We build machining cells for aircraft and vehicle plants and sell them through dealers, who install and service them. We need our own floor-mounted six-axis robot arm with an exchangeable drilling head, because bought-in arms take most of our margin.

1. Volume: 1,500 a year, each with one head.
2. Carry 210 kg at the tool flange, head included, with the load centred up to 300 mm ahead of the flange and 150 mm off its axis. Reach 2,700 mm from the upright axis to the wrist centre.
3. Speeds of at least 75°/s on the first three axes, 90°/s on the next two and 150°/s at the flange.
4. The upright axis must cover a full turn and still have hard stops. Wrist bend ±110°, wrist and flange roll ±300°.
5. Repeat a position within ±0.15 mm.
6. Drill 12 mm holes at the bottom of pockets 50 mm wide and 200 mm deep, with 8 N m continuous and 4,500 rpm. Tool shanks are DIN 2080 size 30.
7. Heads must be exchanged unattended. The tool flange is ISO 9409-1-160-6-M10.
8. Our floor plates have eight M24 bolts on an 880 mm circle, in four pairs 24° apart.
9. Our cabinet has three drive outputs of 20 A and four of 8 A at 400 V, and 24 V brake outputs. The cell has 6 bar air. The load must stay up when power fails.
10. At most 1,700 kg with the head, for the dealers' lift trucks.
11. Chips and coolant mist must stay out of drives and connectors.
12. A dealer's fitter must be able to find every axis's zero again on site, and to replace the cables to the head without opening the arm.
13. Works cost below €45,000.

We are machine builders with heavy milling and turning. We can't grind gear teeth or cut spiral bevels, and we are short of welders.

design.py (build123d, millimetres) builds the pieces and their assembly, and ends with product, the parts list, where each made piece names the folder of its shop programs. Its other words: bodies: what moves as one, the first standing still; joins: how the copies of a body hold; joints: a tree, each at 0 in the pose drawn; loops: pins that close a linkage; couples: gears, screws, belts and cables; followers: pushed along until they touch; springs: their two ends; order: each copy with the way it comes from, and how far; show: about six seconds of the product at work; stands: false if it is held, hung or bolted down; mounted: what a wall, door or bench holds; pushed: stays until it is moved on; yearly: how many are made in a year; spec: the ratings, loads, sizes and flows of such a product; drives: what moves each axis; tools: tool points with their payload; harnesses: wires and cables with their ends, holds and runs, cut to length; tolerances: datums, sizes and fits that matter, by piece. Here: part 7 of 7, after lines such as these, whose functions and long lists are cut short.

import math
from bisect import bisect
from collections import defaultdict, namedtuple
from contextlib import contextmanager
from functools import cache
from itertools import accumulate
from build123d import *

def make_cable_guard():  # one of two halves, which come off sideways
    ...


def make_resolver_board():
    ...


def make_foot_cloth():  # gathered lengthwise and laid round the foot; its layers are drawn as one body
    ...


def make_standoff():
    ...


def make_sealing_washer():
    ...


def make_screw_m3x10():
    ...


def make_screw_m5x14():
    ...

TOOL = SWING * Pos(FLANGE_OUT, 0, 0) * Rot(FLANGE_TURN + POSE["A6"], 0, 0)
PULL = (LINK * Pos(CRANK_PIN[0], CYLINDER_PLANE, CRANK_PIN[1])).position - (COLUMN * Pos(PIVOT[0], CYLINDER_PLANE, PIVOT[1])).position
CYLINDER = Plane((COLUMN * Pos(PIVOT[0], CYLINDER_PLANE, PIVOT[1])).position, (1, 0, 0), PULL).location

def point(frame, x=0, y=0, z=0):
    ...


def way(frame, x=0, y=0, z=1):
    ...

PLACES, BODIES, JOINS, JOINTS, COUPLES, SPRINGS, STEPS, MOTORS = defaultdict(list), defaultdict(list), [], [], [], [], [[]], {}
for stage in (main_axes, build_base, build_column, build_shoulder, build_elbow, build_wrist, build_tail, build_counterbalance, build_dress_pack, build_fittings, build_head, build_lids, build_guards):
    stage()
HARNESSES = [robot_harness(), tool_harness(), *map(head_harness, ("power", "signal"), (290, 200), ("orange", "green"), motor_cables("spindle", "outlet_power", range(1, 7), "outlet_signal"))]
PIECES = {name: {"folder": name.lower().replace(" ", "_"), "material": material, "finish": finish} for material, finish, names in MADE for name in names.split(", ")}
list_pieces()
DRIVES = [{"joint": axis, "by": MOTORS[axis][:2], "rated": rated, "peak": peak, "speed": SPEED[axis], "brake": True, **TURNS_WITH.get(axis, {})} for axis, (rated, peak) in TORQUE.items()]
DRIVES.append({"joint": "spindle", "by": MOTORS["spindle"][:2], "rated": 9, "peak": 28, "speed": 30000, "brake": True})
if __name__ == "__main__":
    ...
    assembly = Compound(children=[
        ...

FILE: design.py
        *[place * make_standoff() for place in PLACES["Standoff"]],  # Standoff
        *[place * make_sealing_washer() for place in PLACES["Sealing washer"]],  # Sealing washer
        *[place * make_screw_m3x10() for place in PLACES["Screw M3x10"]],  # Screw M3x10
        *[place * make_resolver_board() for place in PLACES["Resolver board"]],  # Resolver board
        *[place * make_screw_m5x14() for place in PLACES["Screw M5x14"]],  # Screw M5x14
        *[place * make_cable_guard() for place in PLACES["Cable guard"]],  # Cable guard
        *[place * make_foot_cloth() for place in PLACES["Foot cloth"]],  # Foot cloth
    ])

product = {
    "name": "Six-axis industrial robot, 210 kg, with spindle head",
    "yearly": 1500,
    "pieces": PIECES,
    "bodies": BODIES,
    "joins": JOINS,
    "joints": JOINTS,
    "couples": COUPLES,
    "loops": [{"between": ["piston", "link"], "at": point(CYLINDER, z=PULL.length), "axis": way(CYLINDER, 1, 0, 0)}],
    "followers": [{"joint": "A1 stop", "between": ["Stop lever-1", "Column-1"], "pushed": True}],
    "springs": SPRINGS,
    "drives": DRIVES,
    "tools": [{"on": "Tool flange-1", "at": point(TOOL), "payload_kg": 210}],
    "tolerances": {"together": [["Head side", "Head deck"], ["Head side", "Head back"]]},  # their dowel holes are reamed through the sides, with the frame clamped up
    "harnesses": HARNESSES,
    "order": STEPS[0],
    "show": [{"move": {"A1": 30, "A2": 30, "A3": -5, "A6": -25}, "seconds": 1.2},
             {"move": {"A2": 36, "A3": -5, "A6": -31, "spindle": 1440}, "seconds": 0.9},
             {"move": {"A2": 30, "A3": -5, "A6": -25, "spindle": 2160}, "seconds": 0.5},
             {"move": {"A1": -45, "A2": 12, "A3": -32, "A4": 90, "A5": 130, "A6": -90}, "seconds": 1.7},
             {"move": {"A1": 0, "A2": 0, "A3": 0, "A4": 0, "A5": 0, "A6": 0}, "seconds": 1.7}],
    "stands": False,
    "mounted": ["Base-1"],  # by eight M24 bolts of the floor plate
    "spec": {"grams": 1510000,
             "mates": [["Tool flange-1", "PCD 160"], ["Base-1", "PCD 880"]], "loads": [{"in": "Barrel-1", "bar": 265}]},
}
